**Table-top six-axis robot arm for light assembly**

**Who needs it and why**
- Small-parts assembly and test shops that move parts between trays, fixtures and testers. Larger robots take too much bench.
- It works behind a guard, next to other machines.

**What it must do**
- Carry 1 kg at the tool face, with 370 mm reach from shoulder to wrist centre.
- Repeat a position within ±0.02 mm.
- Ranges and top speeds, counted from upper arm upright and forearm level:
  - waist ±170°, 320°/s
  - shoulder 80° back, 120° forward, 320°/s
  - elbow 180° up and over, 50° down, 375°/s
  - forearm roll ±170°, 500°/s
  - wrist bend ±125°, 470°/s
  - tool roll ±360°, 500°/s
- Hold its pose when the power fails.
- Know its position after it has been unplugged.

**Limits**
- One person lifts it onto the bench: 17 kg at most.
- Base no larger than 220 × 130 mm, without connectors.
- Dry indoor bench with light dust; no washdown.
- No loose cables along the arm.

**What it connects to**
- Bench: four M8 threads, 124 mm fore and aft, 100 mm across, reached from above.
- Tools: ISO 9409-1-31.5-4-M5.
- A separate controller on 220 V single phase, through one locking plug at the rear of the base.
- Nine signal lines and one 4 mm air line, from the base to a point near the wrist.

**Business**
- 200 a year.
- Mid-priced. Cost matters, but not at the expense of accuracy.
- Processes and suppliers are open.

---

**What the load asks of each joint**

The worst pose is the arm stretched level. I estimate the upper arm, elbow, forearm and wrist at 2.8, 1.3, 1.9 and 0.8 kg. With the 1 kg load, they act at 90, 185, 300, 390 and 432 mm from the shoulder (J2).

- Weight on J2: 9.81 × 1.81 kg·m = 17.7 N·m. On the elbow (J3), the same sum from its own axis gives 6.2 N·m.
- Inertia about J2, or about the waist (J1): 0.55 kg·m². Reaching 320°/s in 0.2 s takes 28 rad/s², or 15 N·m.

**Decisions**

1. **Two equal links of 185 mm.** They add up to 370 mm, and equal links leave the smallest dead zone near the shoulder.

2. **A forked upper arm.** A one-sided arm is simpler, but a flat reducer has no cable way through its middle. With a fork, the near cheek is driven. The far cheek runs on a hollow stub and a 6805 bearing, and the harness passes through the stub. The cheeks are 9 mm thick and 108 mm apart. Beside the J3 motor's tunnel, 57 N·m over about 65 mm of depth is 880 N. If the near cheek's back strip of 9 × 5.5 mm takes this alone, that is 18 MPa. Doubled for a notch, it stays under the 60 MPa or so that A356-T6 bears in fatigue, so casting practice sets the walls.

3. **The J2 motor sits in the turret.** The other place is the bridge between the cheeks, beside the J3 motor. The turret and elbow sweep past the bridge and leave about 60 × 60 mm inside its walls; two 40 mm motors side by side need 80 mm. So a frameless motor is built in line with the J2 reducer, and the bridge holds only the J3 motor. The price is about 3 mm of wall round the reducer's seat, and threads 35 mm down that seat.

4. **Strain-wave reducers on all axes.** At 370 mm, 0.02 mm is 11 seconds of arc, which rules out ordinary gear backlash. Each unit brings its own crossed-roller bearing. J1 and J4 use hollow units for the harness; the others are flat or short.

5. **Drives.** Needs include acceleration to top speed in 0.2 s at J1 to J3, and weight alone at J4 and J5.

| Axis | Motor, reduction | Needs, N·m | Rated / peak, N·m |
|---|---|---|---|
| J1 | 100 W, belt 20:45, 50:1 | 15 | 20 / 44 |
| J2 | 120 W, 100:1 | 18 held, 33 moving | 25 / 57 |
| J3 | 100 W, belt 28:28, 80:1 | 6 held, 10 moving | 15 / 29 |
| J4 | 33 W, belt 21:30, 50:1 | 0.8 | 3.5 / 8.3 |
| J5 | 33 W, belt 24:24, 50:1 | 0.8 | 1.8 / 3.3 |
| J6 | 22 W, 50:1 | load's offset | 1.8 / 3.3 |

 J6 itself could hold 1 kg up to 180 mm off its axis (1.8 / 9.81), but J5 reaches its limit a little sooner. At J2, six M5 screws on a 34 mm circle carry the peak out of the reducer: 57 / 0.017 / 6 = 559 N each, where friction at 7 kN of preload holds about 1,000 N.

6. **Belts where a motor can't lie in line.** The J3 pulley is bell-shaped and reaches back over its bearing. The 60 N belt pull then puts 84 N on the outer bearing.

7. **A 25 mm motor for J4.** It shares the elbow with the harness. A 40 mm frame pushed into the same corner would cover the J4 axis, where the leads pass. The motor's aluminium mount leads its heat into the front wall.

8. **Stops.** At ±172° a lug on the J1 column meets a sprung slider. A run-in at full speed brings ½ × 0.55 × 5.6² = 8.6 J, which six polyurethane springs, three each way, are there to absorb. A motor that still drives adds about 5 J (44 N·m over 5 mm at 46 mm), and its rotor more, so the springs must be sized again before release. J3 has bonded pads at −182° and +52°, J2 one pad at −82°. J2 forward, J4, J5 and J6 rely on the controller; all but J6 still need hard stops, to save the bridge and the leads.

9. **The harness runs inside, and twists.** Eight leads pass J1 through a fixed-to-output sleeve of 16.6 mm bore, which they fill to 41%. Five pass J4 through 11.6 mm, at 47%. They are held on both sides of each joint, with 120 to 200 mm free to twist. A connector and an air union in the elbow part the forearm's leads, so that a new J4 belt can pass.

10. **Power failure and unplugging.** J1 to J5 have spring-applied brakes. At J2, 0.35 N·m × 100 = 35 N·m against 18. The wrist has no room for a brake behind the J6 motor. A lithium cell in the base keeps the multi-turn encoders counting.

**How each family is made at 200 a year**

- *Base, turret, upper arm, elbow, forearm:* sand cast in A356, then milled. Die-casting tools would not pay back, and milling these hollow shapes from solid wastes most of the block. Casting asks for 1° draft, 2.5 mm fillets and cores with wide mouths. The J2 and J3 bores of the upper arm are cut in one set-up.
- *Covers and cable brackets:* sintered PA12. There are no moulds to pay for, and bosses and gasket rebates cost nothing extra. Covers are filled and painted.
- *Wrist body and nose:* milled 6061, because both carry close seats in a small block. The J3 and J4 motor mounts are milled from 6061 too, the J1 stop's block, slider and lug from C45. Cable bushes are turned from acetal.
- *Adapters, pulleys, sleeves, the J2 motor's housing, end shield and hub:* turned 6061. *Shafts, stubs, column, tool flange:* turned C45, with bearing seats ground on shafts and stubs.
- *Plates and brackets:* laser-cut sheet. *Gaskets:* 2 mm foam, squeezed to 1.3 mm.
- *Bought:* motors, reducers, bearings, belts, motor pulleys, seals, connectors, buffers and screws.

**Order of assembly**

1. Fit the main socket and the J1 stop to the base.
2. Build column, J1 reducer and turret together, and lower them into the base. Add the J1 motor with its belt, the harness guide, floor plate and base covers.
3. Slide the finished J2 drive into the turret, and plug it in through the front hatch.
4. Lower the upper arm over the turret; fit hub and stub from outside.
5. Set the elbow in the fork; fit the J3 input, stub and motor.
6. Join forearm and elbow; fit the J4 motor and cable bracket from behind.
7. Fit the wrist body, J5 drive, nose with J6, and wrist stub.
8. Zero J1 to J5 on mastering pins and J6 by the flange's pin hole; for J1 the front base cover comes off again. Close the covers.

The harness is threaded in as each joint is built. Only the motor pulleys have flanges, so each belt goes in with its motor and slides onto the reducer's pulley.

**Check against the brief**

- Reach 370 mm: met, 185 + 185.
- Payload 1 kg: met on rated torque at every joint, stretched level.
- Repeatability ±0.02 mm: to be tested.
- Ranges: met one joint at a time, with the others held clear of bench and base. With the waist turned to the rear, the upper arm would meet the base cover from about 105° forward, and the elbow sooner in some poses, so the controller must limit the shoulder there. At 80° back, the upper arm clears the base cover by about 5 mm.
- Speeds: met on paper at J1 and J3 to J5. J1 runs its motor at 6,000 rpm, which is its limit, and J4 comes close to the same limit at 5,950. Not shown at J2 and J6: their motors' speed curves must be checked at 5,333 and 4,167 rpm.
- Holds its pose without power: missed at J6, where an off-centre tool may turn. Before release, J6 must get a spring-applied brake too, and the wrist must make room for it; the model still lacks both the brake and the room. A brake of 20 mm, as on the J5 motor, would put the J6 motor's end 38 mm behind the J5 axis, and the wrist's round back ends at 37 mm. To be worked out are a deeper back that still turns clear of the fork's root, 53 mm behind that axis, and two more cores in the J6 leads, with connectors in elbow and forearm that have the contacts for them. J2 is met at 35 against 18 N·m, J3 at 25 against 6; J4 and J5 are to be tested.
- Position kept when unplugged: met while the cell lasts, by sum some 8,000 hours unplugged (AA lithium, about 2.4 Ah, at 0.3 mA); its life is to be tested.
- Mass: met, 15 kg against 17.
- Base: met, 198 × 116 mm, or about 119 mm over the screw heads, against 220 × 130.
- Light dust: to be tested. Arm covers have gaskets; the seam between the base covers is an open 0.4 mm gap, and a 1.5 mm gap stays open round the turning column.
- Cables inside, nine signals and air: met.
- Bench bolts, tool face and rear plug: met, with holes at 124 × 100 mm, four M5 on 31.5 mm and one levered plug. The 220 V controller is only outlined; its design, with the relay for the guard's switch, must follow.
- Cost: not costed; a priced parts list is needed.

**Weak spots still open**

- The free lengths of the harness are shorter than cable makers like for twisting. Its life needs a test.
- Past its J2 pad, the arm has about 2.5° before it touches the base cover. Whether the pad stops a full-speed run-in within that is to be worked out and tested; if it doesn't, the cover must be cut back.
- After a full-speed run into a J3 stop, a rolled forearm may touch the bridge. Covers, pads, reducer and far bearing must then be inspected. Stiffer pads or a slimmer bridge must prevent this before release.
- The harness also runs through the J1 belt's loop, so changing that belt means freeing the leads at the base.

design.py (build123d, millimetres) builds the pieces and their assembly, and ends with product, the parts list, where each made piece names the folder of its shop programs. Its other words: bodies: what moves as one, the first standing still; joins: how the copies of a body hold; joints: a tree, each at 0 in the pose drawn; couples: gears, screws, belts and cables; springs: their two ends; cables: drawn only; order: each copy with the way it comes from, and how far; show: about six seconds of the product at work; stands: false if it is held, hung or bolted down; mounted: what a wall, door or bench holds; yearly: how many are made in a year; spec: the ratings, loads, sizes and flows of such a product; drives: what moves each axis; tools: tool points with their payload. Part 1 of 5:

FILE: design.py
"""Six-axis table-top arm: 1 kg at 370 mm. x is forward along the forearm, z is up, the J3 and J5 belts lie on the -y side."""
import math
from functools import cache
from typing import NamedTuple

from build123d import *


# ---- Axes
SHOULDER_Z = 191
UPPER_ARM = 185
FOREARM = 185
TOOL_X = 62  # wrist centre to tool face
ELBOW_Z = SHOULDER_Z + UPPER_ARM

# ---- Common to all links
DRAFT, CAST_FILLET = 1, 2.5  # of the sand castings
COVER_WALL = 2.5
COVER_RIM, GASKET_LIP, GASKET_SHEET, GASKET_BED = 3.2, 0.8, 2, 1.3  # the foam is squeezed 35%
LEAD_IN = 0.5
PLAY, GLUE_GAP = 0.02, 0.04  # on the diameter of a pilot, and of a bonded seat
PIN_TIGHT = 0.02  # by which the hole that holds a pin is reamed small
DOWEL_SLOT_TRAVEL = 1  # of the slot for a dowel that only clocks a piece

# ---- Base, about J1 on the table
BASE_REAR, BASE_FRONT, BASE_HALF, BASE_CORNER = -140, 58, 58, 3
LEDGE_Z, SEAM_Z, LIP_Z, BASE_TOP = 28, 54, 61, 132
BOLT_X, BOLT_Y, NOTCH = (-74, 50), 50, 21
FRONT_NOTCH_X = 38
COVER_SEAM_X, SEAM_GAP, COVER_EDGE = 2, 0.4, 3
LIP_SCREW_X, LIP_SCREW_Z = (-100, -40, 20), 57
STRAP_PITCH, STRAP_Z = 8.5, (67, 87)
BRACKET_X, BRACKET_Y, BRACKET_Z = -130, 46, (107, 115)
PANEL = 2
PANEL_SCREW_Y, PANEL_SCREW_Z = (-39, -13, 13, 39), 58
BOARD_SCREW_Y, BOARD_SCREW_Z = -29, (81, 101)
SIGNAL_AT, AIR_AT = (8, 97), (36, 110)  # y, z on the rear panel
SOCKET_Z = 29

# ---- Turret, about J2
TURRET_HALF, TURRET_R, TURRET_EDGE = 52.5, 39, 2.5
FOOT_Z, FOOT_TOP, FOOT_REAR, FOOT_FRONT, FOOT_R = -58, -45, -48, 45, 65
WAIST_REAR, WAIST_FRONT = (-40.5, -23), (TURRET_R, -32)
TURRET_PLUG_AT = (-32, -33)
FOOT_STEP_Z, FOOT_STEP = -47.5, 0.5

# ---- Upper arm, about J2
LOBE_R, TOP_LOBE_R, BACK_R, THROAT_R = 42, 37, 210, 95
FORK_HALF, CHEEK_Y, ARM_COVER_Y = 54, 63, 80
ARM_COVER_BEVEL = (7, 17)
ARM_SCREW_INSET = 5.5
ARM_SCREW_BACK_Z, ARM_SCREW_THROAT_Z = (9, 93, 185), (48, 101, 149)
BRIDGE_STEP, BRIDGE_SWEEP_R = 1, 80
BRIDGE_FLOOR = [(-70, 57), (-42, 43), (-8, 43), (2, 49)]  # clears the turret from -80 to +120 degrees
BRIDGE_FRONT = [(2, 77), (-7.5, 89.5), (-7.5, 97), (-15.5, 110)]  # clears the rolled forearm as far as the J3 stop
BRIDGE_ROOF = [(-70, 128), (-34, 113)]
CHEEK_POCKET = [(-57, 41), (-35, 29), (-45, 9)]
CHEEK_DIMPLE, CHEEK_DIMPLE_SIZE, CHEEK_POCKET_DEPTH = (-47.5, 136), (12, 10), 3  # the dimple's width and straight length
CHEEK_RIB, CHEEK_RIB_HIGH = (-39.5, -36.5, 110, 141), 1
RIM_HOLE_Y, RIM_HOLE_Z = 59, 139
RELIEF_R, RELIEF_HALF, RELIEF_DEPTH = 37.5, 20, 3.5  # where the rolled forearm's corners pass between the cheeks

# ---- Elbow and forearm, about J3
LIMB_HALF, LIMB_CROWN, LIMB_EDGE = 42.5, 39, 2
CAP_SEAM_X, CAP_R, ELBOW_FRONT = -42, 77, 38
CAP_SCREW = (38, 33.5)
ELBOW_BOSS_R = 35
FOREARM_REAR, NOSE_R, TAPER_R = 39, 34, 200
FORE_FORK_HALF, FORE_ROOT_X = 27, 132
FORE_COVER_X, FORE_COVER_Y, FORE_COVER_WALL = 72, 53, 2
FORE_SCREWS = [(76, 22.5), (76, -22.5), (111, 34), (111, -34), (164, 33), (164, -33), (214.5, 0)]
PAD_X, PAD_HALF, PAD_FOOT, PAD_LEDGE = (76, 117), 21, 5, 2
PAD_RIDGE, PAD_SLOPE, PAD_PIP = (82, 53.5), 15, (3, 1.5, 2.5)  # the pip's diameter, height and run from the ridge
PAD_SCREW_X, PAD_SCREW_Y = (80, 113), 17.5

# ---- Wrist, about J5
WRIST_HALF, WRIST_R, WRIST_SEAM_X, WRIST_BLEND = 25.5, 37, 28, 12
WRIST_BROW_X, BROW_HOLE_AT, NOSE_TIP = 26, (21, -21), (47, 17)


# ======== Bought drives

class Servo(NamedTuple):
    """An AC servo motor: face at z = 0, shaft toward +z, sockets on its +x side."""
    name: str
    frame: float
    lengths: tuple  # case, brake, encoder
    flange: float
    pilot: tuple  # diameter, height
    pcd: float
    screw: float
    shaft: tuple  # diameter, length
    flat: float  # length of the flat on the shaft's end
    socket: tuple  # height, width
    sockets: tuple  # (y, z) of the power and of the encoder socket, or of the flying leads' outlets
    grams: tuple  # case, rotor, brake, encoder


class Reducer(NamedTuple):
    """A strain wave unit with its crossed-roller bearing: output face at z = 0, input side toward +z."""
    name: str
    d: float
    length: float
    ring: tuple  # pitch circle, screw and count in the housing
    out_d: float
    out_ring: tuple
    out_length: float
    cavity: tuple  # diameter, depth left for the adapter's spigot
    cam: tuple  # z of the wave generator's face, of its bore's floor and of its end
    bore: float
    end_screw: float
    grams: tuple  # housing, output, wave generator


class HollowReducer(NamedTuple):
    """A strain wave unit on a sealed hollow input shaft: mounting face at z = 0, output toward +z."""
    name: str
    pilot: tuple
    body: tuple  # diameter, height
    ring: tuple
    flange: tuple  # diameter, z of its two faces
    out_ring: tuple
    spigot: tuple
    sleeve_ring: tuple
    shaft: tuple  # outside, bore, length below the mounting face
    grams: tuple


SERVO_40 = Servo("AC servo motor 200 V 100 W 0.32 N m 1.1 A, 40 mm frame, 24 V brake, 17 bit absolute encoder", 40, (48, 34, 19), 5, (30, 3), 46, 4, (8, 22), 17, (7, 10), ((6, -96), (-6, -96)), (330, 80, 190, 40))
SERVO_25 = Servo("AC servo motor 33 W 0.105 N m 0.7 A, 25 mm frame, 24 V brake, 17 bit absolute encoder", 25, (44, 20, 16), 3, (20, 2), 28, 2.5, (5, 15), 11, (5, 8), ((-5, -75), (5, -75)), (135, 25, 70, 20))
SERVO_25_SHORT = SERVO_25._replace(name="AC servo motor 22 W 0.07 N m 0.5 A, 25 mm frame, short, with oil seal and flying leads, 17 bit absolute encoder",
                                   lengths=(32, 0, 14), flat=5, socket=(4, 6), sockets=((-1.7, -11), (1.7, -43)), grams=(100, 20, 0, 18))
SIZE_20 = Reducer("flat strain wave reducer unit size 20, 100:1, 28 N m rated, 57 peak", 70, 30, (63, 3, 8), 45, (34, 5, 6), 10, (54, 4), (15, 17, 24), 8, 3, (390, 160, 100))
SIZE_17 = Reducer("flat strain wave reducer unit size 17, 80:1, 15 N m rated, 29 peak", 62, 27, (56, 3, 8), 38, (27, 4, 6), 9, (48, 4), (13, 15, 21), 8, 3, (285, 105, 70))
SIZE_8 = Reducer("strain wave reducer unit size 8, 50:1", 40, 17, (34, 2.5, 4), 22, (14, 2.5, 6), 6, (28, 3.5), (6.5, 8, 11.5), 5, 2.5, (80, 25, 15))
HOLLOW_17 = HollowReducer("hollow-shaft strain wave reducer unit size 17, high torque, 50:1, 21 N m rated, 44 peak", (45, 6), (64, 13), (55, 4, 8), (80, 13.5, 32), (72, 4, 8), (64, 4), (34, 3, 3), (25, 19, 19.5), (420, 520, 180))
HOLLOW_11 = HollowReducer("hollow-shaft strain wave reducer unit size 11, 50:1", (30, 6), (45, 10.5), (38, 3, 8), (62, 11, 25), (55, 3, 6), (48, 3), (25, 2.5, 3), (18, 14, 25), (165, 280, 64))
OUTPUT_PROUD, OUTPUT_PILOT = 2.5, 1.5
FLAT = 0.5  # depth of the flat on a shaft
BEARINGS = {"695": (5, 13, 4), "688": (8, 16, 5), "6800": (10, 19, 5), "6802": (15, 24, 5), "6805": (25, 37, 7)}  # all sealed on both sides, 2RS
SEAT_TIGHT = 0.006  # ground k5 under an inner ring
OUTER_SEAT = {code: d + PLAY for code, (_, d, _) in BEARINGS.items()}  # an outer ring slips in; it floats there, or is bonded
WAVE_WASHER, WAVE_ROOM = (18.7, 15.8, 0.2, 1.4), 1  # outside, bore, strip, free height; fitted height
CORD, CORD_GROOVE = 1, (0.8, 1.4)  # O-rings: cord; depth and width of the groove
SEALS = {5: (9, 2), 8: (12, 3), 10: (14, 3)}  # radial lip seals by their shaft: outside, width
SEAL_STOP, SEAL_ROOM, SEAL_TIGHT, LIP_TIGHT = 0.8, 0.2, 0.08, 0.2  # the rim that a seal stops on; the gap behind it; its grip outside and inside
PLUG_LENGTH, PLUG_TIGHT = 3.5, 0.7  # of the rubber plug in a reducer's output, which is drawn unsqueezed

# HTD 3M belts and pulleys
BELT_PITCH, BELT_WIDTH, BELT_BACK, PITCH_LINE = 3, 6, 1.2, 0.38
GROOVE_R, GROOVE_DEPTH, GROOVE_FLANK, GROOVE_TIP_R = 0.91, 1.28, 7, 0.3  # the standard 3M groove (JB/T 7512.2); the flank's lean in degrees
GROOVE_RUN_OUT = 0.01  # the tip radii end so far above the turned rim
PULLEY_FLANGE, PULLEY_FACE = 0.8, 7  # only the motors' pulleys have flanges, so that a belt slides onto its reducer's pulley
PULLEY_LENGTH = PULLEY_FACE + 2 * PULLEY_FLANGE
BELT_MIDDLE = PULLEY_LENGTH / 2
PULLEY_HUB, BELL_WEB, BELL_GAP, SET_SCREW = 5.5, 4.6, 0.4, 3
J1_TEETH, J3_TEETH, J4_TEETH, J5_TEETH = (20, 45), (28, 28), (21, 30), (24, 24)  # motor, reducer

# ---- Inside the base
BASE_WALL, WELL_BOSS, WELL_CORNER = 12, 5, 4
DECK_Z, DECK_SKIM, DECK_SEAT = (26, 34), 1.5, (-116, 35, -33.5, 33.5, 8.5)
DECK_WINDOWS = [(-131, -67, -22.5, 22.5), (-131, -114, -32, 32)]
LIP_INSET, LIP_PLAY = 2.6, 0.5  # where the screws hold the covers; the gap elsewhere
FLOOR_RECESS, FLOOR_PLATE, FLOOR_INSET, FLOOR_GAP = 2.5, 2, 2.5, 0.5
FLOOR_SCREWS = [(x, y) for x in (-105, -45, 15) for y in (-50, 50)]
SOCKET_OPENING, SOCKET_SCREWS = (60, 35), (83, 32)  # size 10B cut-out
J1_MOTOR_X, J1_PLATE, J1_PLATE_SCREW = -90, (42, 64, 4), (12, 27)  # belt 279-3M
SLOT_TRAVEL = 3
# The J1 stop: a lug on the column meets a slider at 172 degrees either way. Three polyurethane springs on each side of the slider
# take the 9 J of a run-in at full speed in 5 mm, at 3.8 kN; lug and nose then bear under 200 MPa.
STOP_BLOCK, STOP_X, STOP_SCREW_Y, STOP_Z = (16, 66, 79), -60, 24, 86
STOP_PIN, STOP_PIN_PITCH, STOP_SPRING, STOP_PRELOAD = (6, 65), 18, (16, 6.5, 16), 0.5  # a spring's outside, bore and free length
STOP_SLIDER, STOP_NOSE = (12, 52), (6, 41.5)  # width, height; the nose's width, and how near it comes to J1
STOP_LUG, STOP_LUG_R, LUG_TIGHT = (6, 26), (33.5, 50), 0.04  # width, height; from its foot to its tip
EARTH_AT = (J1_MOTOR_X, 28)
GUIDE_COMBS, GUIDE_HALF, GUIDE_Z, GUIDE_LEGS, GUIDE_PINCH = ((-103, -96), (-50, -43)), (30, 36), (3, 7, 9), [(-60, 0), (-42, 0)], 0.4
GUARD, GUARD_TOP = (56, 19), 13  # outside and mouth of the guard under the J1 pulley
SLEEVE_GAP, SLEEVE_WALL = 0.4, 0.8
COLUMN_Z = DECK_Z[1] + HOLLOW_17.flange[2]
COLUMN_HEIGHT = SHOULDER_Z + FOOT_Z - COLUMN_Z
COLUMN_RING, COLUMN_SPIGOT, COLUMN_WEB = (54, 5, 6), (44, 4), 8
COLUMN_BRACKET_SCREWS = [(-13, -22.5), (13, -22.5)]
STRAP, BRACKET = (18, 30, 3), (14, 16, 3)
BOARD, BOARD_AT, BOARD_SPACER = (36, 62, 1.6), (-33, 95), 8  # size; y, z of its middle

# ---- Inside the turret and the upper arm
TURRET_WALL, TURRET_FLOOR, TURRET_ROOM_Y, BARREL_Y = 8, 9, 45.5, -6
HATCH_X, HATCH, HATCH_SHEET, HATCH_GAP = 36.5, (-5, 46, -34, -2), 2, 0.3  # in the turret's front, before the J2 sockets
HATCH_WINDOW, HATCH_SCREWS = (4, 37, -30, -6, 4.5), [(0, -18), (41, -18)]
J2_FLANGE, J2_BARREL, J2_STATOR, J2_ROTOR = 5, 56, (50, 35, 22), (34, 12, 14)
J2_LEAD_ROOM, J2_SHIELD, J2_SHIELD_BOSS = 3, (51, 6.5), (24, 5)
J2_BRAKE, J2_BRAKE_RECESS, J2_BRAKE_RING = (37, 12), 2, (30, 2.5, 3)
J2_ENCODER, J2_ENCODER_PILOT, J2_ENCODER_RING = (37, 8), (22, 1), (30, 2.5, 2)
J2_SOCKET, J2_SOCKET_NECK, J2_SOCKET_TURN = (19, 27, 12, 9), (5, 22), 20  # its radii, width and height; its neck's diameter and radius
J2_PAD, J2_PAD_X = (12, 60, 5), -36  # under the bridge; it meets the turret at -82 degrees, before the arm reaches the base's cover
HUB_BOSS, HUB_FLANGE, HUB_RING = 52, (70, 5), (61, 4, 8)
STUB_PILOT, STUB_FLANGE, STUB_RING, STUB_BORE = 40, (56, 3), (48, 3, 6), 22
STUB_FLOAT = 0.1  # a stub centres itself on its bearing before its screws are drawn
BUSH_WALL, BUSH_BARB, BUSH_SLIT = 1, (0.3, 1.3), 2
BRIDGE_WALL = 4.5
J3_OUTPUT_Y = SIZE_17.length - FORK_HALF  # the reducer bears on the near cheek's inner face
J3_FLANGE, J3_NOSE, J3_SPAN = (63, 3), 20, 10  # span: from bearing to bearing
J3_MOTOR, J3_MOTOR_Y = (-35, 76.5), -54.5  # belt 312-3M
J3_MOUNT_SCREWS = [(40, 0), (-35, 2), (-35, -14)]  # along and across the belt
J3_LEAN = math.degrees(math.atan2(UPPER_ARM - J3_MOTOR[1], -J3_MOTOR[0]))
J3_STOPS, J3_PAD, J3_PAD_R = (-182, 52), (14, 8, 5), 44  # two pads on a boss of the far cheek meet a lug on the elbow
J3_LUG_FLANK, J3_LUG_REACH, J3_STOP_DRAFT = 45, 36, 2 * DRAFT  # lug and boss have the same draft, so that a pad meets the lug flat
J3_BOSS_R, J3_BOSS_Y, J3_BOSS_CORNER = (36.5, 54), 44, 1
J3_FLANKS = {s: -s * J3_LUG_FLANK - angle for s, angle in zip((-1, 1), J3_STOPS)}  # where the lug's flank stands at each stop

# ---- Inside the elbow, the forearm and the wrist
ELBOW_ROOM, ELBOW_LUG, ELBOW_WALL_X, ELBOW_CUP_Y = (37.5, 33.5), 9, 30, J3_OUTPUT_Y + 6
ELBOW_SEAT = (-17.5, 36.5, -32.5, 25, 8.5)
ELBOW_BRACKET_SCREWS = [(-27, -22), (-27, 22)]
J4_MOTOR, J4_MOTOR_X, J4_BELT_X, J4_MOUNT_SCREWS = (22.8, -17.8), 13, 22.5, [(29.5, 4), (2, -27.3)]  # belt 135-3M
J4_MOUNT = [(35, 14), (24, 14), (24, -3), (15, -5), (10, -11.5), (9, -23.5), (-8, -23.5), (-8, -31), (29.5, -31), (35, -25)]
J4_FEET = [(24, 40, -2, 20), (-12, 7.5, -35, -23.5)]  # where the mount stands on the front wall, beside the belt
J4_SCREW_ANGLES = (0, 45, 90, 135, 225, 270)
SMALL_PLATE = 3
FORE_ROOM, FORE_WEB_Y, FORE_WINDOW, FORE_THROAT = (79, 126, -29, 29, 6), -28, (89, 125, -15, 15, 4), 38
BAY_Y, BAY_X, BAY_R = 35, 80, 26.5
PAD_OPENING, PAD_SOCKET, PAD_AIR = (83, 111, -13.5, 13.5, 5), 19, (89.5, 46)
J5_MOTOR_X, J5_PLATE, J5_PLATE_SCREW = 110, (29, 50), (8, 20.5)  # belt 222-3M
J5_OUTPUT_Y, J5_FLANGE, J5_RING = -18, (52, 3.5), (46, 2.5, 4)
J5_BOSS, J5_NOSE, J5_SPAN = (14, 1.5), 16, 7.5
WRIST_STUB_PILOT, WRIST_STUB_FLANGE, WRIST_STUB_RING, WRIST_STUB_BORE = 26, (40, 2.5), (33, 2.5, 4), 12
WRIST_ROOM, WRIST_ROOM_X = (-14, 20, -22, 22, 5.5), -22
NOSE_FLOOR, NOSE_SCREW, NOSE_DOWEL_Z = 6, (20.5, 25), 27
J6_OUTPUT_X = WRIST_SEAM_X + NOSE_FLOOR + SIZE_8.length
TOOL_SPIGOT, TOOL_RING, TOOL_RECESS, TOOL_COLLAR = 40, (31.5, 5, 4), (20, 6), (42, 6)  # ISO 9409-1-31.5-4-M5

# ---- Mastering
# With the covers off, a pin goes through a reamed hole into the next link when the axis is at zero. At J1 it stands in the base
# and touches the stop lug's flank. J6 is set square to the wrist's milled side by the pin hole in the tool flange.
MASTER_PIN, SMALL_MASTER_PIN = 4, 3
J1_MASTER, J2_MASTER, J3_MASTER, J4_MASTER, J5_MASTER = (49.5, (STOP_LUG[0] + MASTER_PIN) / 2), (0, -32), (26, -18), (28, 26), (-23.5, 0)

# ---- Harness
# Torsion leads with ETFE cores, a spiral screen and a 0.4 mm PUR jacket. They lie loose and greased between their ties.
POWER = (4.2, "#e06a10 rubber")  # J1 to J3: 4 x 0.25 mm2 of 1.05 and 2 x 0.14 mm2 of 0.85, which pack into 3.0
WRIST_POWER = (3.6, POWER[1])  # J4, J5: 4 x 0.14 mm2 and 2 x 0.08 mm2 of 0.7, which pack into 2.4
J6_POWER = (3.2, POWER[1])  # 4 x 0.14 mm2
BUS, DROP, BRANCH = (3.5, "#585c64 rubber"), (2.5, "#585c64 rubber"), (2, "black rubber")  # encoders: three pairs of 0.6; five cores to each
PHASES, BRAKE_PAIR = [(1.05, f"{colour} plastic") for colour in ("red", "white", "black")], [(0.85, "red plastic"), (0.85, "black plastic")]
TOOL_LEAD, AIR_TUBE, EARTH_LEAD = (3.5, "grey rubber"), (4, "#3070c8 plastic"), (2.5, "green-yellow plastic")
EARTH_LINK = (1.6, EARTH_LEAD[1])  # 0.5 mm2, from the J2 plug to the ring terminal in the column
BEND = 3.2  # radius in diameters
LANE, LANES = 4.2, 4  # the bundle is tied as a band of two layers
J1_RING_R, J4_RING_R = 5.4, 3.4  # in the sleeves the leads lie in a ring, and fill 41% and 47% of the bore
TIE, TIE_HEAD, TIE_PLATE = (2.5, 0.8), (4, 2.5), 3
FLOOR_Z, DROP_X = FLOOR_RECESS + LANE / 2 + 0.1, -118
COLUMN_TIE_Z, TURRET_RUN_Z, GAP_Y = 129, SHOULDER_Z - 39, 38
UPPER_BAY_Y = CHEEK_Y + TIE_PLATE + LANE
ARM_RUN = [(0, 0), (-43, 51), (-23, 98), (-39, 127), (-1, 146), (0, UPPER_ARM)]  # a bow before and one after the ties
ARM_TIES, TIE_PLATE_SCREWS = (19, 30), [(-29, 38), (-15, 38)]  # along the second run
ELBOW_RUN_Z, ELBOW_LEGS, ELBOW_LOOP_X, ELBOW_TIE_X = 2, (20, -9.2), -63.5, (-28, -45)  # y of the loop's legs, rearward and forward
ELBOW_PLUG, AIR_UNION = ((-22, -35, -46), 16, (-3, 8)), (8, 26, 6.4)  # x of its halves' faces, width, z; diameter, length, neck
J4_MOTOR_TIE_X, J4_TIE_X, J4_TONGUE = -49, 72.5, 6.5
AIR_RISER_X = PAD_OPENING[0] + 3.5  # the air tube rises between the pad's rear wall and its socket
J5_LOOP_R, J5_LOOP_Y, J6_TIE_X = 20, (41.8, 44.8), (10.5, -9.5)
J6_PLUG, FORE_SADDLE_X, SADDLE_FOOT = ((124, 135, 143), 10, 9), (137, 158), 3  # x of its halves' faces, width, height; the saddles' screws


class Trunk(NamedTuple):
    """A lead's place along the harness."""
    kind: tuple
    floor: tuple  # its heading from J1, and its y on the base's floor
    j1: float  # its angle in the J1 sleeve
    lane: float
    layer: int
    j4: float = None  # its angle in the J4 sleeve


TRUNK = {
    "J4 power": Trunk(WRIST_POWER, (75, 32), 22.5, 1.5, 1),
    "J6 power": Trunk(J6_POWER, (105, 26.5), 67.5, 0.5, 1, 342),
    "J5 power": Trunk(WRIST_POWER, (135, 19), 112.5, -0.5, 1, 54),
    "air": Trunk(AIR_TUBE, (165, 8.5), 157.5, -1.5, 1, 126),
    "J3 power": Trunk(POWER, (195, -8.5), 202.5, -1.5, -1),
    "tool": Trunk(TOOL_LEAD, (225, -19), 247.5, -0.5, -1, 198),
    "bus": Trunk(BUS, (255, -26.5), 292.5, 0.5, -1, 270),
    "J2 power": Trunk(POWER, (285, -32), 337.5, 1.5, -1),
}


# ======== Holes and turned sections

PITCH = {2.5: 0.45, 3: 0.5, 4: 0.7, 5: 0.8, 8: 1.25}
CLEARANCE = {2.5: 2.9, 3: 3.4, 4: 4.5, 5: 5.5, 8: 9}
COUNTERBORE = {2.5: 5, 3: 6, 5: 9.5}
COUNTERSINK = {2.5: 5.7, 3: 6.8}
POINT_ANGLE, JIG_POINT_ANGLE = 140, 118
WAYS = {"+X": (1, 0, 0), "-X": (-1, 0, 0), "+Y": (0, 1, 0), "-Y": (0, -1, 0), "+Z": (0, 0, 1), "-Z": (0, 0, -1)}


class Holes(NamedTuple):
    """Like holes in the face that looks toward `face` at `level`; points give the two other coordinates."""
    face: str
    level: float
    points: list
    d: float
    depth: float
    kind: str = "drill"  # or tap, ream
    blind: bool = False
    seat: tuple = None  # counterbore: diameter, depth
    sink: float = 0
    point: float = POINT_ANGLE

    @property
    def drilled(self):
        """Depth of the drill's full diameter."""
        return self.depth + self.blind * {"tap": 1.5 * PITCH.get(self.d, 0) + 0.25, "ream": 1, "drill": 0}[self.kind]

    @property
    def drill(self):
        return round(round(self.d, 1) - {"tap": PITCH.get(self.d, 0), "ream": 0.2, "drill": 0}[self.kind], 2)

    def mouths(self, down=0.0):
        k = "XYZ".index(self.face[1])
        return [Vector(*p[:k], self.level, *p[k:]) - Vector(WAYS[self.face]) * down for p in self.points]

    def places(self, down=None):
        """Where the screws' heads bear."""
        down = (self.seat[1] if self.seat else 0) if down is None else down
        return [Location(Plane(p, z_dir=WAYS[self.face])) for p in self.mouths(down)]

    def threads(self):
        return [{"male": False, "d": self.d, "pitch": PITCH[self.d], "from": list(a), "to": list(b)} for a, b in zip(self.mouths(), self.mouths(self.depth))]


def tapped(face, level, points, size, depth, blind=True):
    return Holes(face, level, points, size, depth, "tap", blind)


def reamed(face, level, points, d, depth, blind=True):
    return Holes(face, level, points, d, depth, "ream", blind)


def passing(face, level, points, size, depth, seat=0.0, sunk=False):
    return Holes(face, level, points, CLEARANCE[size], depth, seat=(COUNTERBORE[size], seat) if seat else None, sink=COUNTERSINK[size] * sunk if sunk else 0)


def polar(r, angle, centre=(0, 0)):
    return (centre[0] + r * math.cos(math.radians(angle)), centre[1] + r * math.sin(math.radians(angle)))


def heading(start, to):
    return math.degrees(math.atan2(to[1] - start[1], to[0] - start[0]))


def ring(pattern, start=0.0, centre=(0, 0)):
    pcd, _, count = pattern
    return [polar(pcd / 2, start + 360 * k / count, centre) for k in range(count)]


def corners(u, v, centre=(0, 0)):
    return [(centre[0] + a * u, centre[1] + b * v) for a in (-1, 1) for b in (-1, 1)]


def turn_about(points, angle, centre=(0, 0)):
    return [polar(math.hypot(*p), angle + math.degrees(math.atan2(p[1], p[0])), centre) for p in points]


def motor_screws(servo, angle=0.0, centre=(0, 0)):
    return ring((servo.pcd, servo.screw, 2), 45 + angle, centre)


def cut_holes(*groups):
    """Drills, taps, reams, counterbores and countersinks the part that is being built."""
    for holes in groups:
        r, core = holes.d / 2, holes.drill / 2
        section = [(0, 0), (r, 0), (r, holes.depth)]
        if holes.seat:
            section[1:2] = [(holes.seat[0] / 2, 0), (holes.seat[0] / 2, holes.seat[1]), (r, holes.seat[1])]
        if holes.sink:
            section[1:2] = [(holes.sink / 2, 0), (r, holes.sink / 2 - r)]
        if holes.blind and holes.kind != "drill":
            section += [(core, holes.depth), (core, holes.drilled)]
        section.append((0, holes.drilled + holes.blind * core / math.tan(math.radians(holes.point / 2))))
        tool = Solid.revolve(Face(Wire.make_polygon([(x, 0, -z) for x, z in section])), 360, Axis.Z)
        with Locations(*holes.places(0)):
            add(tool, mode=Mode.SUBTRACT)


class Turned(NamedTuple):
    """A turned piece: from z = start, its outside and its bore as steps (diameter, z where the step ends)."""
    start: float
    outside: list
    inside: list = ()
    grooves: list = ()  # bottom diameter, from, to
    edge: float = LEAD_IN

    @property
    def end(self):
        return self.outside[-1][1]

    def contour(self, bore=False):
        """(radius, z) along the outside or the bore, with every standing edge chamfered."""
        steps, s = (self.inside, -1) if bore else (self.outside, 1)
        other = self.outside if bore else self.inside
        walls = [abs(steps[k][0] - (other[k][0] if other else 0)) / 2 for k in (0, -1)]
        points, z = [], self.start
        for k, (d, to) in enumerate(steps):
            drops = (walls[0] if k == 0 else s * (d - steps[k - 1][0]) / 2, walls[1] if k == len(steps) - 1 else s * (d - steps[k + 1][0]) / 2)
            a, b = (round(max(0, min(self.edge, drop / 4, (to - z) / 3)), 1) for drop in drops)
            points += [(d / 2 - s * a, z), (d / 2, z + a)][not a:] + [(d / 2, to - b), (d / 2 - s * b, to)][not b:]
            z = to
        return points


def revolved(piece):
    """Adds a turned piece to the part that is being built."""
    bore = piece.contour(bore=True) if piece.inside else [(0, piece.start), (0, piece.end)]
    revolve(Plane.XZ * polygon(piece.contour() + bore[::-1]), Axis.Z)
    for d, z0, z1 in piece.grooves:
        revolve(Plane.XZ * rect(d / 2, d, z0, z1), Axis.Z, mode=Mode.SUBTRACT)


def cord_groove(d, z):
    return (d - 2 * CORD_GROOVE[0], z - CORD_GROOVE[1] / 2, z + CORD_GROOVE[1] / 2)


def sealed_bore(start, bearing):
    """The first steps of a bore that a shaft leaves a reducer's grease by: a rim, and the lip seal's seat. A bearing follows."""
    shaft = BEARINGS[bearing][0]
    d, width = SEALS[shaft]
    return [(shaft + 1.5, start + SEAL_STOP), (d, start + SEAL_STOP + width + SEAL_ROOM)]


def tip_diameter(teeth):
    return round(teeth * BELT_PITCH / math.pi - 2 * PITCH_LINE, 2)


# ======== Outlines and outer bodies

def side(y):
    """Sketch plane across the arm at y, with x and z as its coordinates."""
    return Plane.XZ.offset(-y)


def across(outline, y0, y1, mode=Mode.ADD, taper=0):
    """Extrudes an outline in x and z from y0 to y1."""
    return extrude(side(y0) * outline, amount=abs(y1 - y0), dir=(0, y1 - y0, 0), mode=mode, taper=taper)


def upright(outline, z0, z1, mode=Mode.ADD, taper=0):
    """Extrudes an outline in x and y from z0 to z1."""
    return extrude(Plane.XY.offset(z0) * outline, amount=abs(z1 - z0), dir=(0, 0, z1 - z0), mode=mode, taper=taper)


def along(outline, x0, x1, mode=Mode.ADD):
    """Extrudes an outline in y and z from x0 to x1."""
    return extrude(Plane.YZ.offset(x0) * outline, amount=abs(x1 - x0), dir=(x1 - x0, 0, 0), mode=mode)


def rect(u0, u1, v0, v1, r=0):
    with BuildSketch() as outline:
        with Locations(((u0 + u1) / 2, (v0 + v1) / 2)):
            RectangleRounded(abs(u1 - u0), abs(v1 - v0), r) if r else Rectangle(abs(u1 - u0), abs(v1 - v0))
    return outline.sketch


def discs(d, *centres):
    with BuildSketch() as outline:
        with Locations(*(centres or [(0, 0)])):
            Circle(d / 2)
    return outline.sketch


def polygon(corners, r=0):
    turn = sum(a[0] * b[1] - a[1] * b[0] for a, b in zip(corners, [*corners[1:], corners[0]]))
    with BuildSketch() as outline:
        Polygon(*(corners if turn > 0 else corners[::-1]), align=None)
        if r:
            fillet(outline.vertices(), r)
    return outline.sketch


def slots(width, angle, travel, *centres):
    with BuildSketch() as outline:
        with Locations(*centres):
            SlotCenterToCenter(travel, width, rotation=angle)
    return outline.sketch


def sharp_corners(outline):
    """The vertices at which an outline's edges don't run on smoothly."""
    edges = outline.wire().order_edges()
    return [v for v in outline.vertices() for a, b in zip(edges, edges[1:] + edges[:1]) if (a @ 1 - Vector(v)).length < 1e-4 and (a % 1).dot(b % 0) < 0.99]


def bored(face, level, centre, d, depth):
    """A bored seat with a lead-in at its mouth."""
    cut_holes(Holes(face, level, [centre], d, depth, sink=d + 2 * LEAD_IN))


def drafted(outline, half):
    """A casting's body, parted at y = 0."""
    return extrude(Plane.XZ * outline, amount=half, both=True, taper=DRAFT)


def notches(rear=0.0, front=0.0):
    """The four notches that lead down to the bolts, the rear and the front pair each widened by so much."""
    with BuildSketch() as plan:
        for s in (1, -1):
            for (x0, x1), grow in (((BOLT_X[0] - NOTCH / 2, BOLT_X[0] + NOTCH / 2), rear), ((FRONT_NOTCH_X, 2 * BASE_FRONT), front)):
                add(rect(x0 - grow, x1 + grow, s * (BOLT_Y - NOTCH / 2 - grow), s * 2 * BASE_HALF, NOTCH / 2 + grow - 1))
    return plan.sketch


def base_outline(inset=0.0, notched=True):
    """Plan of the base and its covers."""
    half = BASE_HALF - inset
    with BuildSketch() as plan:
        add(rect(BASE_REAR + inset, BASE_FRONT - inset, -half, half))
        if notched:
            add(notches(inset, inset), mode=Mode.SUBTRACT)
        if not inset:
            fillet([v for v in plan.vertices() if v.X == BASE_REAR or not notched], BASE_CORNER)
        if not inset and notched:
            sharp = (BOLT_X[0] - NOTCH / 2, BOLT_X[0] + NOTCH / 2, FRONT_NOTCH_X)
            fillet([v for v in plan.vertices() if abs(v.Y) > half - 0.1 and min(abs(v.X - x) for x in sharp) < 0.1 or v.X > BASE_FRONT - 0.1], 1.5)
    return plan.sketch


def turret_outline(inset=0.0):
    """Side of the turret: a barrel about J2 that flares into the foot."""
    r, waist = TURRET_R, Vector(WAIST_REAR)
    lean = math.degrees(math.atan2(waist.Y, waist.X) - math.acos(r / waist.length))
    touch = Vector(r, 0).rotate(Axis.Z, lean)
    with BuildSketch() as outline:
        with BuildLine():
            ThreePointArc((r, 0), (0, r), touch)
            slope = Line(touch, waist)
            TangentArc(waist, (FOOT_REAR, FOOT_TOP), tangent=slope % 1)
            Polyline((FOOT_REAR, FOOT_TOP), (FOOT_REAR, FOOT_Z - 4), (FOOT_FRONT, FOOT_Z - 4), (FOOT_FRONT, FOOT_TOP))
            TangentArc(WAIST_FRONT, (FOOT_FRONT, FOOT_TOP), tangent=(0, -1))
            Line(WAIST_FRONT, (r, 0))
        make_face()
        fillet([v for v in outline.vertices() if abs(v.Y - FOOT_TOP) < 0.01], 8)
        if inset:
            offset(amount=-inset)
    return outline.sketch


@cache
def turret_body():
    """The turret as cast, with 4 mm left under its foot."""
    with BuildPart() as body:
        drafted(turret_outline(), TURRET_HALF)
        fillet([e for e in body.edges() if abs(e.center().Y) > TURRET_HALF - 0.01 and e.center().Z > FOOT_Z - 2], TURRET_EDGE)
        upright(discs(2 * FOOT_R), 2 * FOOT_Z, 2 * TURRET_R, Mode.INTERSECT)
        for s in (1, -1):
            step = polygon([(s * TURRET_HALF, FOOT_STEP_Z), (s * (TURRET_HALF - FOOT_STEP), FOOT_STEP_Z - FOOT_STEP), (s * (TURRET_HALF - FOOT_STEP), 2 * FOOT_Z), (s * TURRET_HALF, 2 * FOOT_Z)])
            along(step, -FOOT_R, FOOT_R, Mode.SUBTRACT)
    return body.part


def arc_centre(to_shoulder, to_elbow):
    z = (to_shoulder**2 - to_elbow**2 + UPPER_ARM**2) / (2 * UPPER_ARM)
    return Vector(math.sqrt(to_shoulder**2 - z**2), z)


BACK_CENTRE = arc_centre(BACK_R - LOBE_R, BACK_R - TOP_LOBE_R)
THROAT_CENTRE = arc_centre(THROAT_R + LOBE_R, THROAT_R + TOP_LOBE_R)
ARM_SCREWS = [(centre.X - math.sqrt(r**2 - (z - centre.Y) ** 2), z)
              for centre, r, heights in ((BACK_CENTRE, BACK_R - ARM_SCREW_INSET, ARM_SCREW_BACK_Z), (THROAT_CENTRE, THROAT_R + ARM_SCREW_INSET, ARM_SCREW_THROAT_Z))
              for z in heights]


def kidney(inset=0.0):
    """Side of the upper arm: two lobes joined by the back and the throat, all tangent."""
    low, high, r0, r1 = Vector(0, 0), Vector(0, UPPER_ARM), LOBE_R - inset, TOP_LOBE_R - inset
    a, b = low + (THROAT_CENTRE - low).normalized() * r0, high + (THROAT_CENTRE - high).normalized() * r1
    c, d = high + (high - BACK_CENTRE).normalized() * r1, low + (low - BACK_CENTRE).normalized() * r0
    with BuildSketch() as outline:
        with BuildLine():
            ThreePointArc(a, THROAT_CENTRE - Vector(THROAT_R + inset, 0), b)
            ThreePointArc(b, high + Vector(0, r1), c)
            ThreePointArc(c, BACK_CENTRE - Vector(BACK_R - inset, 0), d)
            ThreePointArc(d, low - Vector(0, r0), a)
        make_face()
    return outline.sketch


def bridge_outline(inset=0.0):
    """Section of the bridge: what the turret and the elbow's cap leave free as they sweep."""
    with BuildSketch() as outline:
        add(polygon([*BRIDGE_FLOOR, *BRIDGE_FRONT, *BRIDGE_ROOF[::-1]]))
        add(kidney(BRIDGE_STEP), mode=Mode.INTERSECT)
        add(discs(2 * BRIDGE_SWEEP_R, (0, UPPER_ARM)), mode=Mode.SUBTRACT)
        if inset:
            offset(amount=-inset)
        fillet([v for v in outline.vertices() if v.X < -50], 3 if inset else 2.5)
        if not inset:
            fillet([v for v in outline.vertices() if v.X > -12 and v.Y > BRIDGE_FLOOR[1][1]], 5)
    return outline.sketch


def relief_outline():
    """What the forearm's corners sweep between the two stops of J3, when J4 is rolled."""
    ends = [turn_about([(0, s * RELIEF_HALF), (2 * RELIEF_R, s * RELIEF_HALF)], -angle, (0, UPPER_ARM)) for s, angle in zip((1, -1), J3_STOPS)]
    with BuildSketch() as outline:
        add(polygon([*ends[0][::-1], *ends[1], *((x, UPPER_ARM + 2 * RELIEF_R) for x in (2 * RELIEF_R, -2 * RELIEF_R))]))
        add(discs(2 * RELIEF_R, (0, UPPER_ARM)), mode=Mode.SUBTRACT)
    return outline.sketch


def j3_boss_outline():
    """The foot of the J3 stop's boss: what the elbow's lug leaves free as it sweeps, less a pad on each side."""
    draft = math.radians(J3_STOP_DRAFT)
    inset = J3_PAD[2] / math.cos(draft) - (FORK_HALF - LIMB_HALF) * math.tan(draft)
    flanks = [turn_about([(r, -s * inset) for r in (J3_BOSS_R[0] / 2, 2 * J3_BOSS_R[1])], angle, J3_AT) for s, angle in J3_FLANKS.items()]
    with BuildSketch() as outline:
        add(polygon(flanks[0] + flanks[1][::-1]))
        add(discs(2 * J3_BOSS_R[1], J3_AT), mode=Mode.INTERSECT)
        add(discs(2 * J3_BOSS_R[0], J3_AT), mode=Mode.SUBTRACT)
        fillet(outline.vertices(), J3_BOSS_CORNER)
    return outline.sketch


@cache
def arm_body():
    """The upper arm as cast: two cheeks and the bridge."""
    with BuildPart() as body:
        across(bridge_outline(), -FORK_HALF, FORK_HALF)
        for s in (1, -1):
            across(kidney(-2 * CAST_FILLET), s * FORK_HALF, s * CHEEK_Y)
        fillet([e for face in body.faces().filter_by(Axis.Y) for wire in face.inner_wires() for e in wire.edges()], CAST_FILLET)
        across(kidney(), -CHEEK_Y, CHEEK_Y, Mode.INTERSECT)
        for s in (1, -1):
            dimple = slots(CHEEK_DIMPLE_SIZE[0], 90, CHEEK_DIMPLE_SIZE[1], CHEEK_DIMPLE)
            for pocket, depth, r in ((polygon(CHEEK_POCKET, 5), CHEEK_POCKET_DEPTH, CAST_FILLET), (dimple, CHEEK_POCKET_DEPTH, CAST_FILLET), (relief_outline(), RELIEF_DEPTH, 2)):
                with BuildPart(mode=Mode.SUBTRACT) as hollow:
                    across(pocket, s * FORK_HALF, s * (FORK_HALF + depth))
                    fillet([e for e in hollow.edges() if abs(e.center().Y) > FORK_HALF + depth - 0.01], r)
            across(rect(*CHEEK_RIB, 1), s * FORK_HALF, s * (FORK_HALF - CHEEK_RIB_HIGH))
        across(j3_boss_outline(), FORK_HALF, J3_BOSS_Y, taper=J3_STOP_DRAFT)
        fillet(body.edges(Select.LAST).group_by(Axis.Y)[-1], LIMB_EDGE)
    return body.part


def arm_cover_body(wall=0.0):
    """The far kidney cover, or with a wall the room inside it."""
    high, wide = ARM_COVER_BEVEL
    with BuildPart() as body:
        across(kidney(wall), CHEEK_Y, ARM_COVER_Y - wall)
        top = body.faces().sort_by(Axis.Y)[-1]
        chamfer(top.edges(), wide - 0.8 * wall, high - 0.33 * wall, reference=top)
        if not wall:
            fillet(body.faces().sort_by(Axis.Y)[-1].edges(), 10)
            fillet([e for e in body.edges() if abs(e.center().Y - ARM_COVER_Y + high) < 0.01], 2)
    return body.part


def limb_section(inset=0.0):
    """Section of the elbow and its cap in y and z; top and bottom lean away from the parting."""
    half, crown = LIMB_HALF - inset, LIMB_CROWN - inset
    edge = crown - half * math.tan(math.radians(DRAFT))
    with BuildSketch() as outline:
        Polygon((half, -edge), (half, edge), (0, crown), (-half, edge), (-half, -edge), (0, -crown), align=None)
        fillet([v for v in outline.vertices() if abs(v.X) > 1], LIMB_EDGE)
    return outline.sketch


def j3_lug_outline():
    """A sector ahead of J3; the padded boss runs round behind it, from flank to flank."""
    x = J3_LUG_REACH / math.tan(math.radians(J3_LUG_FLANK))
    return polygon([(0, 0), (x, -J3_LUG_REACH), (2 * ELBOW_FRONT, -J3_LUG_REACH), (2 * ELBOW_FRONT, J3_LUG_REACH), (x, J3_LUG_REACH)], LIMB_EDGE)


def elbow_body(stock=0.0):
    """The elbow as cast, with a boss toward each cheek."""
    with BuildPart() as body:
        along(limb_section(), CAP_SEAM_X - stock, ELBOW_FRONT + stock)
        for s in (1, -1):
            across(discs(2 * ELBOW_BOSS_R), s * LIMB_HALF, s * TURRET_HALF, taper=3 * DRAFT)
        fillet([e for e in body.edges().filter_by(GeomType.CIRCLE) if abs(e.radius - ELBOW_BOSS_R) < 0.01], LIMB_EDGE)
        across(j3_lug_outline(), LIMB_HALF, TURRET_HALF, taper=J3_STOP_DRAFT)
        split(bisect_by=Plane.YZ.offset(ELBOW_FRONT + stock), keep=Keep.BOTTOM)
    return body.part


def forearm_outline(inset=0.0, rear=FOREARM_REAR):
    """Side of the forearm: parallel at first, then drawn in to a round nose about J5."""
    high, nose, wrist = LIMB_CROWN - inset, NOSE_R - inset, Vector(FOREARM, 0)
    drop = TAPER_R - LIMB_CROWN
    centre = Vector(FOREARM - math.sqrt((TAPER_R - NOSE_R) ** 2 - drop**2), -drop)
    touch = wrist + (wrist - centre).normalized() * nose
    with BuildSketch() as outline:
        with BuildLine():
            Polyline((centre.X, high), (rear, high), (rear, -high), (centre.X, -high))
            TangentArc((centre.X, -high), (touch.X, -touch.Y), tangent=(1, 0))
            ThreePointArc((touch.X, -touch.Y), (FOREARM + nose, 0), touch)
            TangentArc((centre.X, high), touch, tangent=(1, 0))
        make_face()
    return outline.sketch


@cache
def forearm_body():
    """The forearm before its fork is cored, with stock behind."""
    with BuildPart() as body:
        drafted(forearm_outline(rear=FOREARM_REAR - 3), LIMB_HALF)
        fillet([e for e in body.edges() if abs(e.center().Y) > LIMB_HALF - 0.01 and e.center().X > FOREARM_REAR], LIMB_EDGE)
    return body.part


def fore_cover_outline(wall=0.0):
    with BuildSketch() as outline:
        add(forearm_outline(1.5 + wall, FORE_COVER_X + wall))
        fillet(outline.vertices().group_by(Axis.X)[0], 4 - wall / 2)
    return outline.sketch


def wrist_outline():
    """Side of the wrist body and its nose."""
    x, z = NOSE_TIP
    with BuildSketch() as outline:
        with BuildLine():
            Polyline((0, -WRIST_R), (WRIST_BROW_X, -WRIST_R), (x, -z), (x, z), (WRIST_BROW_X, WRIST_R), (0, WRIST_R))
            ThreePointArc((0, WRIST_R), (-WRIST_R, 0), (0, -WRIST_R))
        make_face()
        fillet([v for v in outline.vertices() if v.X == WRIST_BROW_X], WRIST_BLEND)
    return outline.sketch


PAD_TOP = Plane((PAD_RIDGE[0], 0, PAD_RIDGE[1]), Vector(1, 0, 0).rotate(Axis.Y, PAD_SLOPE), Vector(0, 0, 1).rotate(Axis.Y, PAD_SLOPE))


def pad_outline():
    (rear, front), foot = PAD_X, LIMB_CROWN + PAD_FOOT
    toe = PAD_TOP.from_local_coords((33, 0, 0))
    return polygon([(rear, LIMB_CROWN), (front, LIMB_CROWN), (front, foot), (toe.X, foot), (toe.X, toe.Z), PAD_RIDGE, (rear, foot)])


# ======== Base

SOCKET_POINTS = corners(SOCKET_SCREWS[0] / 2, SOCKET_SCREWS[1] / 2, (0, SOCKET_Z))
LIP_POINTS = [(x, LIP_SCREW_Z) for x in LIP_SCREW_X]
PANEL_POINTS = [(y, PANEL_SCREW_Z) for y in PANEL_SCREW_Y]
LIP_Y, PANEL_X, COVER_INNER_Y = BASE_HALF - LIP_INSET, BASE_REAR + PANEL, BASE_HALF - COVER_WALL
DECK = DECK_Z[1] - DECK_Z[0]
BASE_HOLES = {
    "bolts": passing("-Z", 0, [(x, s * BOLT_Y) for x in BOLT_X for s in (1, -1)], 8, LEDGE_Z),
    "dowels": reamed("-Z", 0, [(42, 43), (42, -43)], 6, 8),
    "floor plate": tapped("-Z", FLOOR_RECESS, FLOOR_SCREWS, 3, 7),
    "J1 reducer": passing("-Z", DECK_Z[0], ring(HOLLOW_17.ring, 22.5), 4, DECK),
    "stop block": passing("-Z", DECK_Z[0], [(STOP_X, s * STOP_SCREW_Y) for s in (1, -1)], 8, DECK),
    "harness guide": tapped("-Z", DECK_Z[0], GUIDE_LEGS, 3, DECK, blind=False),
    "motor plate": tapped("-Z", DECK_Z[0], corners(*J1_PLATE_SCREW, (J1_MOTOR_X, 0)), 4, DECK, blind=False),
    "earth": tapped("-Z", DECK_Z[0], [EARTH_AT], 4, DECK, blind=False),
    "mastering": reamed("+Z", LIP_Z, [J1_MASTER], MASTER_PIN, 10),
    "socket": tapped("-X", BASE_REAR, SOCKET_POINTS, 4, 8),
    "panel": tapped("-X", PANEL_X, PANEL_POINTS, 3, 7),
    "near lip": tapped("-Y", -LIP_Y, LIP_POINTS, 3, 6.5),
    "far lip": tapped("+Y", LIP_Y, LIP_POINTS, 3, 6.5),
}


def well_outline(inset=0.0):
    """Plan of the tub above the deck and of the belt bay below it."""
    with BuildSketch() as plan:
        add(rect(BASE_REAR + BASE_WALL + inset, BASE_FRONT - BASE_WALL - inset, BASE_WALL + inset - BASE_HALF, BASE_HALF - BASE_WALL - inset))
        add(base_outline(WELL_BOSS + inset), mode=Mode.INTERSECT)
        fillet(sharp_corners(plan), WELL_CORNER)
    return plan.sketch


def deck_window():
    with BuildSketch() as plan:
        for window in DECK_WINDOWS:
            add(rect(max(window[0], BASE_REAR + BASE_WALL + 1), *window[1:]))
        fillet(plan.vertices(), 3)
    return plan.sketch


def floor_outline(gap=0.0):
    with BuildSketch() as plan:
        add(base_outline(FLOOR_INSET + gap))
        fillet(sharp_corners(plan), 4.5 - gap)
    return plan.sketch

def lip_outline():
    """It carries the rear notches up to its top, so that the rear cover slides off over it"""
    free = COVER_WALL + LIP_PLAY
    with BuildSketch() as plan:
        add(rect(PANEL_X, BASE_FRONT - free, -LIP_Y, LIP_Y))
        add(notches(front=free), mode=Mode.SUBTRACT)
        fillet(plan.vertices().group_by(Axis.X)[0], 4)
    return plan.sketch


def socket_opening():
    w, h = SOCKET_OPENING
    return rect(-w / 2, w / 2, SOCKET_Z - h / 2, SOCKET_Z + h / 2, 4.5)


def base_wells(below=0.0, above=LIP_Z):
    """Takes both wells and the motor's window out of the base; they widen away from the deck."""
    for floor, mouth in ((DECK_Z[0] - DECK_SKIM, below), (DECK_Z[1] + DECK_SKIM, above)):
        with BuildPart() as well:
            upright(well_outline(0.5), floor, mouth, taper=-1.5 * DRAFT)
            fillet([e for e in well.edges() if abs(e.center().Z - floor) < 0.01], CAST_FILLET)
        add(well.part, mode=Mode.SUBTRACT)
        upright(deck_window(), sum(DECK_Z) / 2, floor + math.copysign(CAST_FILLET, mouth - floor), Mode.SUBTRACT, -1.5 * DRAFT)


@cache
def make_base():
    with BuildPart() as base:
        upright(base_outline(notched=False), 0, LEDGE_Z)
        upright(base_outline(), LEDGE_Z, SEAM_Z)
        upright(lip_outline(), SEAM_Z, LIP_Z)
        base_wells()
        upright(floor_outline(), 0, FLOOR_RECESS, Mode.SUBTRACT)
        upright(rect(*DECK_SEAT), DECK_Z[0], DECK_Z[0] - 2 * DECK_SKIM, Mode.SUBTRACT)
        upright(rect(*DECK_SEAT), DECK_Z[1], DECK_Z[1] + 2 * DECK_SKIM, Mode.SUBTRACT)
        bored("+Z", DECK_Z[1], (0, 0), HOLLOW_17.pilot[0], DECK)
        along(socket_opening(), BASE_REAR, BASE_REAR + BASE_WALL + 2, Mode.SUBTRACT)
        cut_holes(*BASE_HOLES.values())
    return base.part


FLOOR_PLATE_HOLES = passing("-Z", 0, FLOOR_SCREWS, 3, FLOOR_PLATE, sunk=True)


def make_floor_plate():
    with BuildPart() as plate:
        upright(floor_outline(FLOOR_GAP), 0, FLOOR_PLATE)
        cut_holes(FLOOR_PLATE_HOLES)
    return plate.part


STRAP_POINTS = [(COVER_SEAM_X + s * STRAP_PITCH / 2, z) for s in (-1, 1) for z in STRAP_Z]
BRACKET_POINTS = [(BRACKET_X, z) for z in BRACKET_Z]
BRACKET_RECESS = 1
PANEL_HALF, PANEL_TOP = COVER_INNER_Y - LIP_PLAY, BASE_TOP - 4


def side_holes(points):
    return [passing(face, s * BASE_HALF, points, 3, COVER_WALL) for face, s in (("-Y", -1), ("+Y", 1))]


def base_cover(x0, x1):
    """The part of the base's hood that lies between two x."""
    with BuildPart() as cover:
        upright(base_outline(notched=False), SEAM_Z + SEAM_GAP / 2, BASE_TOP)
        fillet(cover.faces().sort_by(Axis.Z)[-1].edges(), COVER_EDGE - 0.1)
        upright(base_outline(), SEAM_Z, BASE_TOP + 1, Mode.INTERSECT)
        upright(base_outline(COVER_WALL), SEAM_Z, BASE_TOP - COVER_WALL, Mode.SUBTRACT)
        upright(discs(HOLLOW_17.flange[0] + 3), SEAM_Z, BASE_TOP, Mode.SUBTRACT)
        cut_holes(*side_holes(LIP_POINTS + STRAP_POINTS + BRACKET_POINTS))
        upright(rect(x0, x1, -BASE_TOP, BASE_TOP), 0, 2 * BASE_TOP, Mode.INTERSECT)
    return cover.part


def make_rear_cover():
    with BuildPart() as cover:
        add(base_cover(2 * BASE_REAR, COVER_SEAM_X - SEAM_GAP / 2))
        along(rect(-COVER_INNER_Y, COVER_INNER_Y, 0, PANEL_TOP + LIP_PLAY, 2 + LIP_PLAY), BASE_REAR - 1, BASE_REAR + COVER_WALL + 1, Mode.SUBTRACT)
        along(rect(-COVER_INNER_Y, COVER_INNER_Y, 0, LIP_Z + LIP_PLAY), BASE_REAR, COVER_SEAM_X, Mode.SUBTRACT)
        for s in (1, -1):
            across(slots(7, 90, BRACKET_Z[1] - BRACKET_Z[0], (BRACKET_X, sum(BRACKET_Z) / 2)), s * BASE_HALF, s * (BASE_HALF - BRACKET_RECESS), Mode.SUBTRACT)
    return cover.part


def make_front_cover():
    return base_cover(COVER_SEAM_X + SEAM_GAP / 2, 2 * BASE_FRONT)


STRAP_HOLES = tapped("+Z", STRAP[2], corners(STRAP_PITCH / 2, (STRAP_Z[1] - STRAP_Z[0]) / 2), 3, STRAP[2], blind=False)


def strap_outline():
    return rect(-STRAP[0] / 2, STRAP[0] / 2, -STRAP[1] / 2, STRAP[1] / 2, 2)


def make_seam_strap():
    with BuildPart() as strap:
        upright(strap_outline(), 0, STRAP[2])
        cut_holes(STRAP_HOLES)
    return strap.part


PANEL_BRACKET_POINTS = [(s * BRACKET_Y, z) for s in (1, -1) for z in BRACKET_Z]
BOARD_POINTS = [(BOARD_SCREW_Y, z) for z in BOARD_SCREW_Z]
SIGNAL_THREAD = 16


def panel_outline():
    """The rear panel in y and z."""
    with BuildSketch() as outline:
        add(rect(-PANEL_HALF, PANEL_HALF, SEAM_Z + SEAM_GAP / 2, PANEL_TOP, 2))
        add(discs(CLEARANCE[3], *PANEL_POINTS, *PANEL_BRACKET_POINTS, *BOARD_POINTS), mode=Mode.SUBTRACT)
        add(discs(SIGNAL_THREAD + 0.3, SIGNAL_AT), mode=Mode.SUBTRACT)
        add(discs(5.3, AIR_AT), mode=Mode.SUBTRACT)
    return outline.sketch


def make_rear_panel():
    with BuildPart() as panel:
        upright(panel_outline(), 0, PANEL)
    return panel.part


BRACKET_BEND = 3
BRACKET_ROWS = [s * (BRACKET_Z[1] - BRACKET_Z[0]) / 2 for s in (1, -1)]
BRACKET_HOLES = [tapped("-Z", 0, [(COVER_INNER_Y - BRACKET_Y, y) for y in BRACKET_ROWS], 3, BRACKET[2], blind=False),
                 tapped("-X", 0, [(y, BRACKET_X - PANEL_X) for y in BRACKET_ROWS], 3, BRACKET[2], blind=False)]


def make_corner_bracket():
    leg, width, t = BRACKET
    with BuildPart() as bracket:
        with BuildSketch(Plane.XZ) as section:
            Polygon((0, 0), (leg, 0), (leg, t), (t, t), (t, leg), (0, leg), align=None)
            fillet([v for v in section.vertices() if v.X == v.Y == t], BRACKET_BEND)
            fillet([v for v in section.vertices() if v.X == v.Y == 0], BRACKET_BEND + t)
        extrude(amount=width / 2, both=True)
        cut_holes(*BRACKET_HOLES)
    return bracket.part


BOARD_HOLES = [(y - BOARD_AT[0], z - BOARD_AT[1]) for y, z in BOARD_POINTS]
HOLDER_AT, HOLDER_HOLES = (-8.6, 0), (6, 23.25, 2.65)  # Keystone 2460 for one AA cell


def make_battery_board():
    with BuildPart() as board:
        with BuildSketch():
            Rectangle(*BOARD[:2])
            with Locations(*BOARD_HOLES):
                Circle(3.2 / 2, mode=Mode.SUBTRACT)
            with Locations(*[(HOLDER_AT[0] + s * HOLDER_HOLES[0], HOLDER_AT[1] + s * HOLDER_HOLES[1]) for s in (1, -1)]):
                Circle(HOLDER_HOLES[2] / 2, mode=Mode.SUBTRACT)
        extrude(amount=BOARD[2])
    return board.part


def motor_plate(outline, thickness, servo, angle=0.0):
    """A plate with the motor's pilot bore and its two tapped holes; the motor lies under z = 0."""
    with BuildPart() as plate:
        upright(outline, 0, thickness)
        cut_holes(motor_plate_holes(servo, thickness, angle))
    return plate.part


def motor_plate_holes(servo, thickness, angle=0.0):
    return tapped("-Z", 0, motor_screws(servo, angle), servo.screw, thickness, blind=False)


def j1_plate_outline():
    with BuildSketch() as outline:
        RectangleRounded(J1_PLATE[0], J1_PLATE[1], 3)
        add(discs(SERVO_40.pilot[0] + 0.2), mode=Mode.SUBTRACT)
        add(slots(CLEARANCE[4], 0, SLOT_TRAVEL, *corners(*J1_PLATE_SCREW)), mode=Mode.SUBTRACT)
    return outline.sketch


def make_j1_motor_plate():
    return motor_plate(j1_plate_outline(), J1_PLATE[2], SERVO_40)


STOP_ROWS = [k * STOP_PIN_PITCH for k in (-1, 0, 1)]  # of the pins, from the slider's middle
STOP_GAP = STOP_SLIDER[0] / 2 + STOP_SPRING[2] - STOP_PRELOAD  # half the room between the block's cheeks
STOP_BLOCK_HOLES = [tapped("-Z", 0, [(0, s * STOP_SCREW_Y) for s in (1, -1)], 8, 14),
                    *[reamed(face, s * STOP_BLOCK[1] / 2, [(0, STOP_Z - DECK_Z[1] + z) for z in STOP_ROWS], STOP_PIN[0] - PIN_TIGHT, STOP_BLOCK[1] / 2 - STOP_GAP, blind=False)
                      for face, s in (("+Y", 1), ("-Y", -1))]]


def stop_gap_outline():
    """In y and z."""
    return rect(-STOP_GAP, STOP_GAP, STOP_Z - DECK_Z[1] - STOP_SLIDER[1] / 2 - 5, STOP_BLOCK[2] + 12, 5.5)


def make_stop_block():
    thick, wide, high = STOP_BLOCK
    with BuildPart() as block:
        upright(rect(-thick / 2, thick / 2, -wide / 2, wide / 2), 0, high)
        along(stop_gap_outline(), -thick / 2, thick / 2, Mode.SUBTRACT)
        cut_holes(*STOP_BLOCK_HOLES)
    return block.part


STOP_SLIDER_HOLES = reamed("+Y", STOP_SLIDER[0] / 2, [(0, z) for z in STOP_ROWS], STOP_PIN[0] + 0.1, STOP_SLIDER[0], blind=False)


def stop_slider_outlines():
    """Of its body and of its nose, in x and z."""
    half, (_, high), (_, nose) = STOP_BLOCK[0] / 2, STOP_SLIDER, STOP_LUG
    with BuildSketch() as whole:
        add([rect(-half, half, -high / 2, high / 2, 1), rect(0, -STOP_X - STOP_NOSE[1], -nose / 2 - 3, nose / 2 + 3, 1)])
        fillet([v for v in whole.vertices() if abs(v.X - half) < 0.01 and abs(v.Y) < high / 2 - 2], 4.5)
    return rect(-half, half, -high / 2, high / 2, 1), whole.sketch


def make_stop_slider():
    with BuildPart() as slider:
        for outline, wide in zip(stop_slider_outlines(), (STOP_SLIDER[0], STOP_NOSE[0])):
            across(outline, -wide / 2, wide / 2)
        cut_holes(STOP_SLIDER_HOLES)
    return slider.part


def stop_lug_outline(tight=0.0, z=0.0):
    """Like a parallel key, in y and z."""
    wide, high = STOP_LUG
    return slots(wide + tight, 90, high - wide, (0, z))


def make_stop_lug():
    with BuildPart() as lug:
        along(stop_lug_outline(LUG_TIGHT), *STOP_LUG_R)
    return lug.part
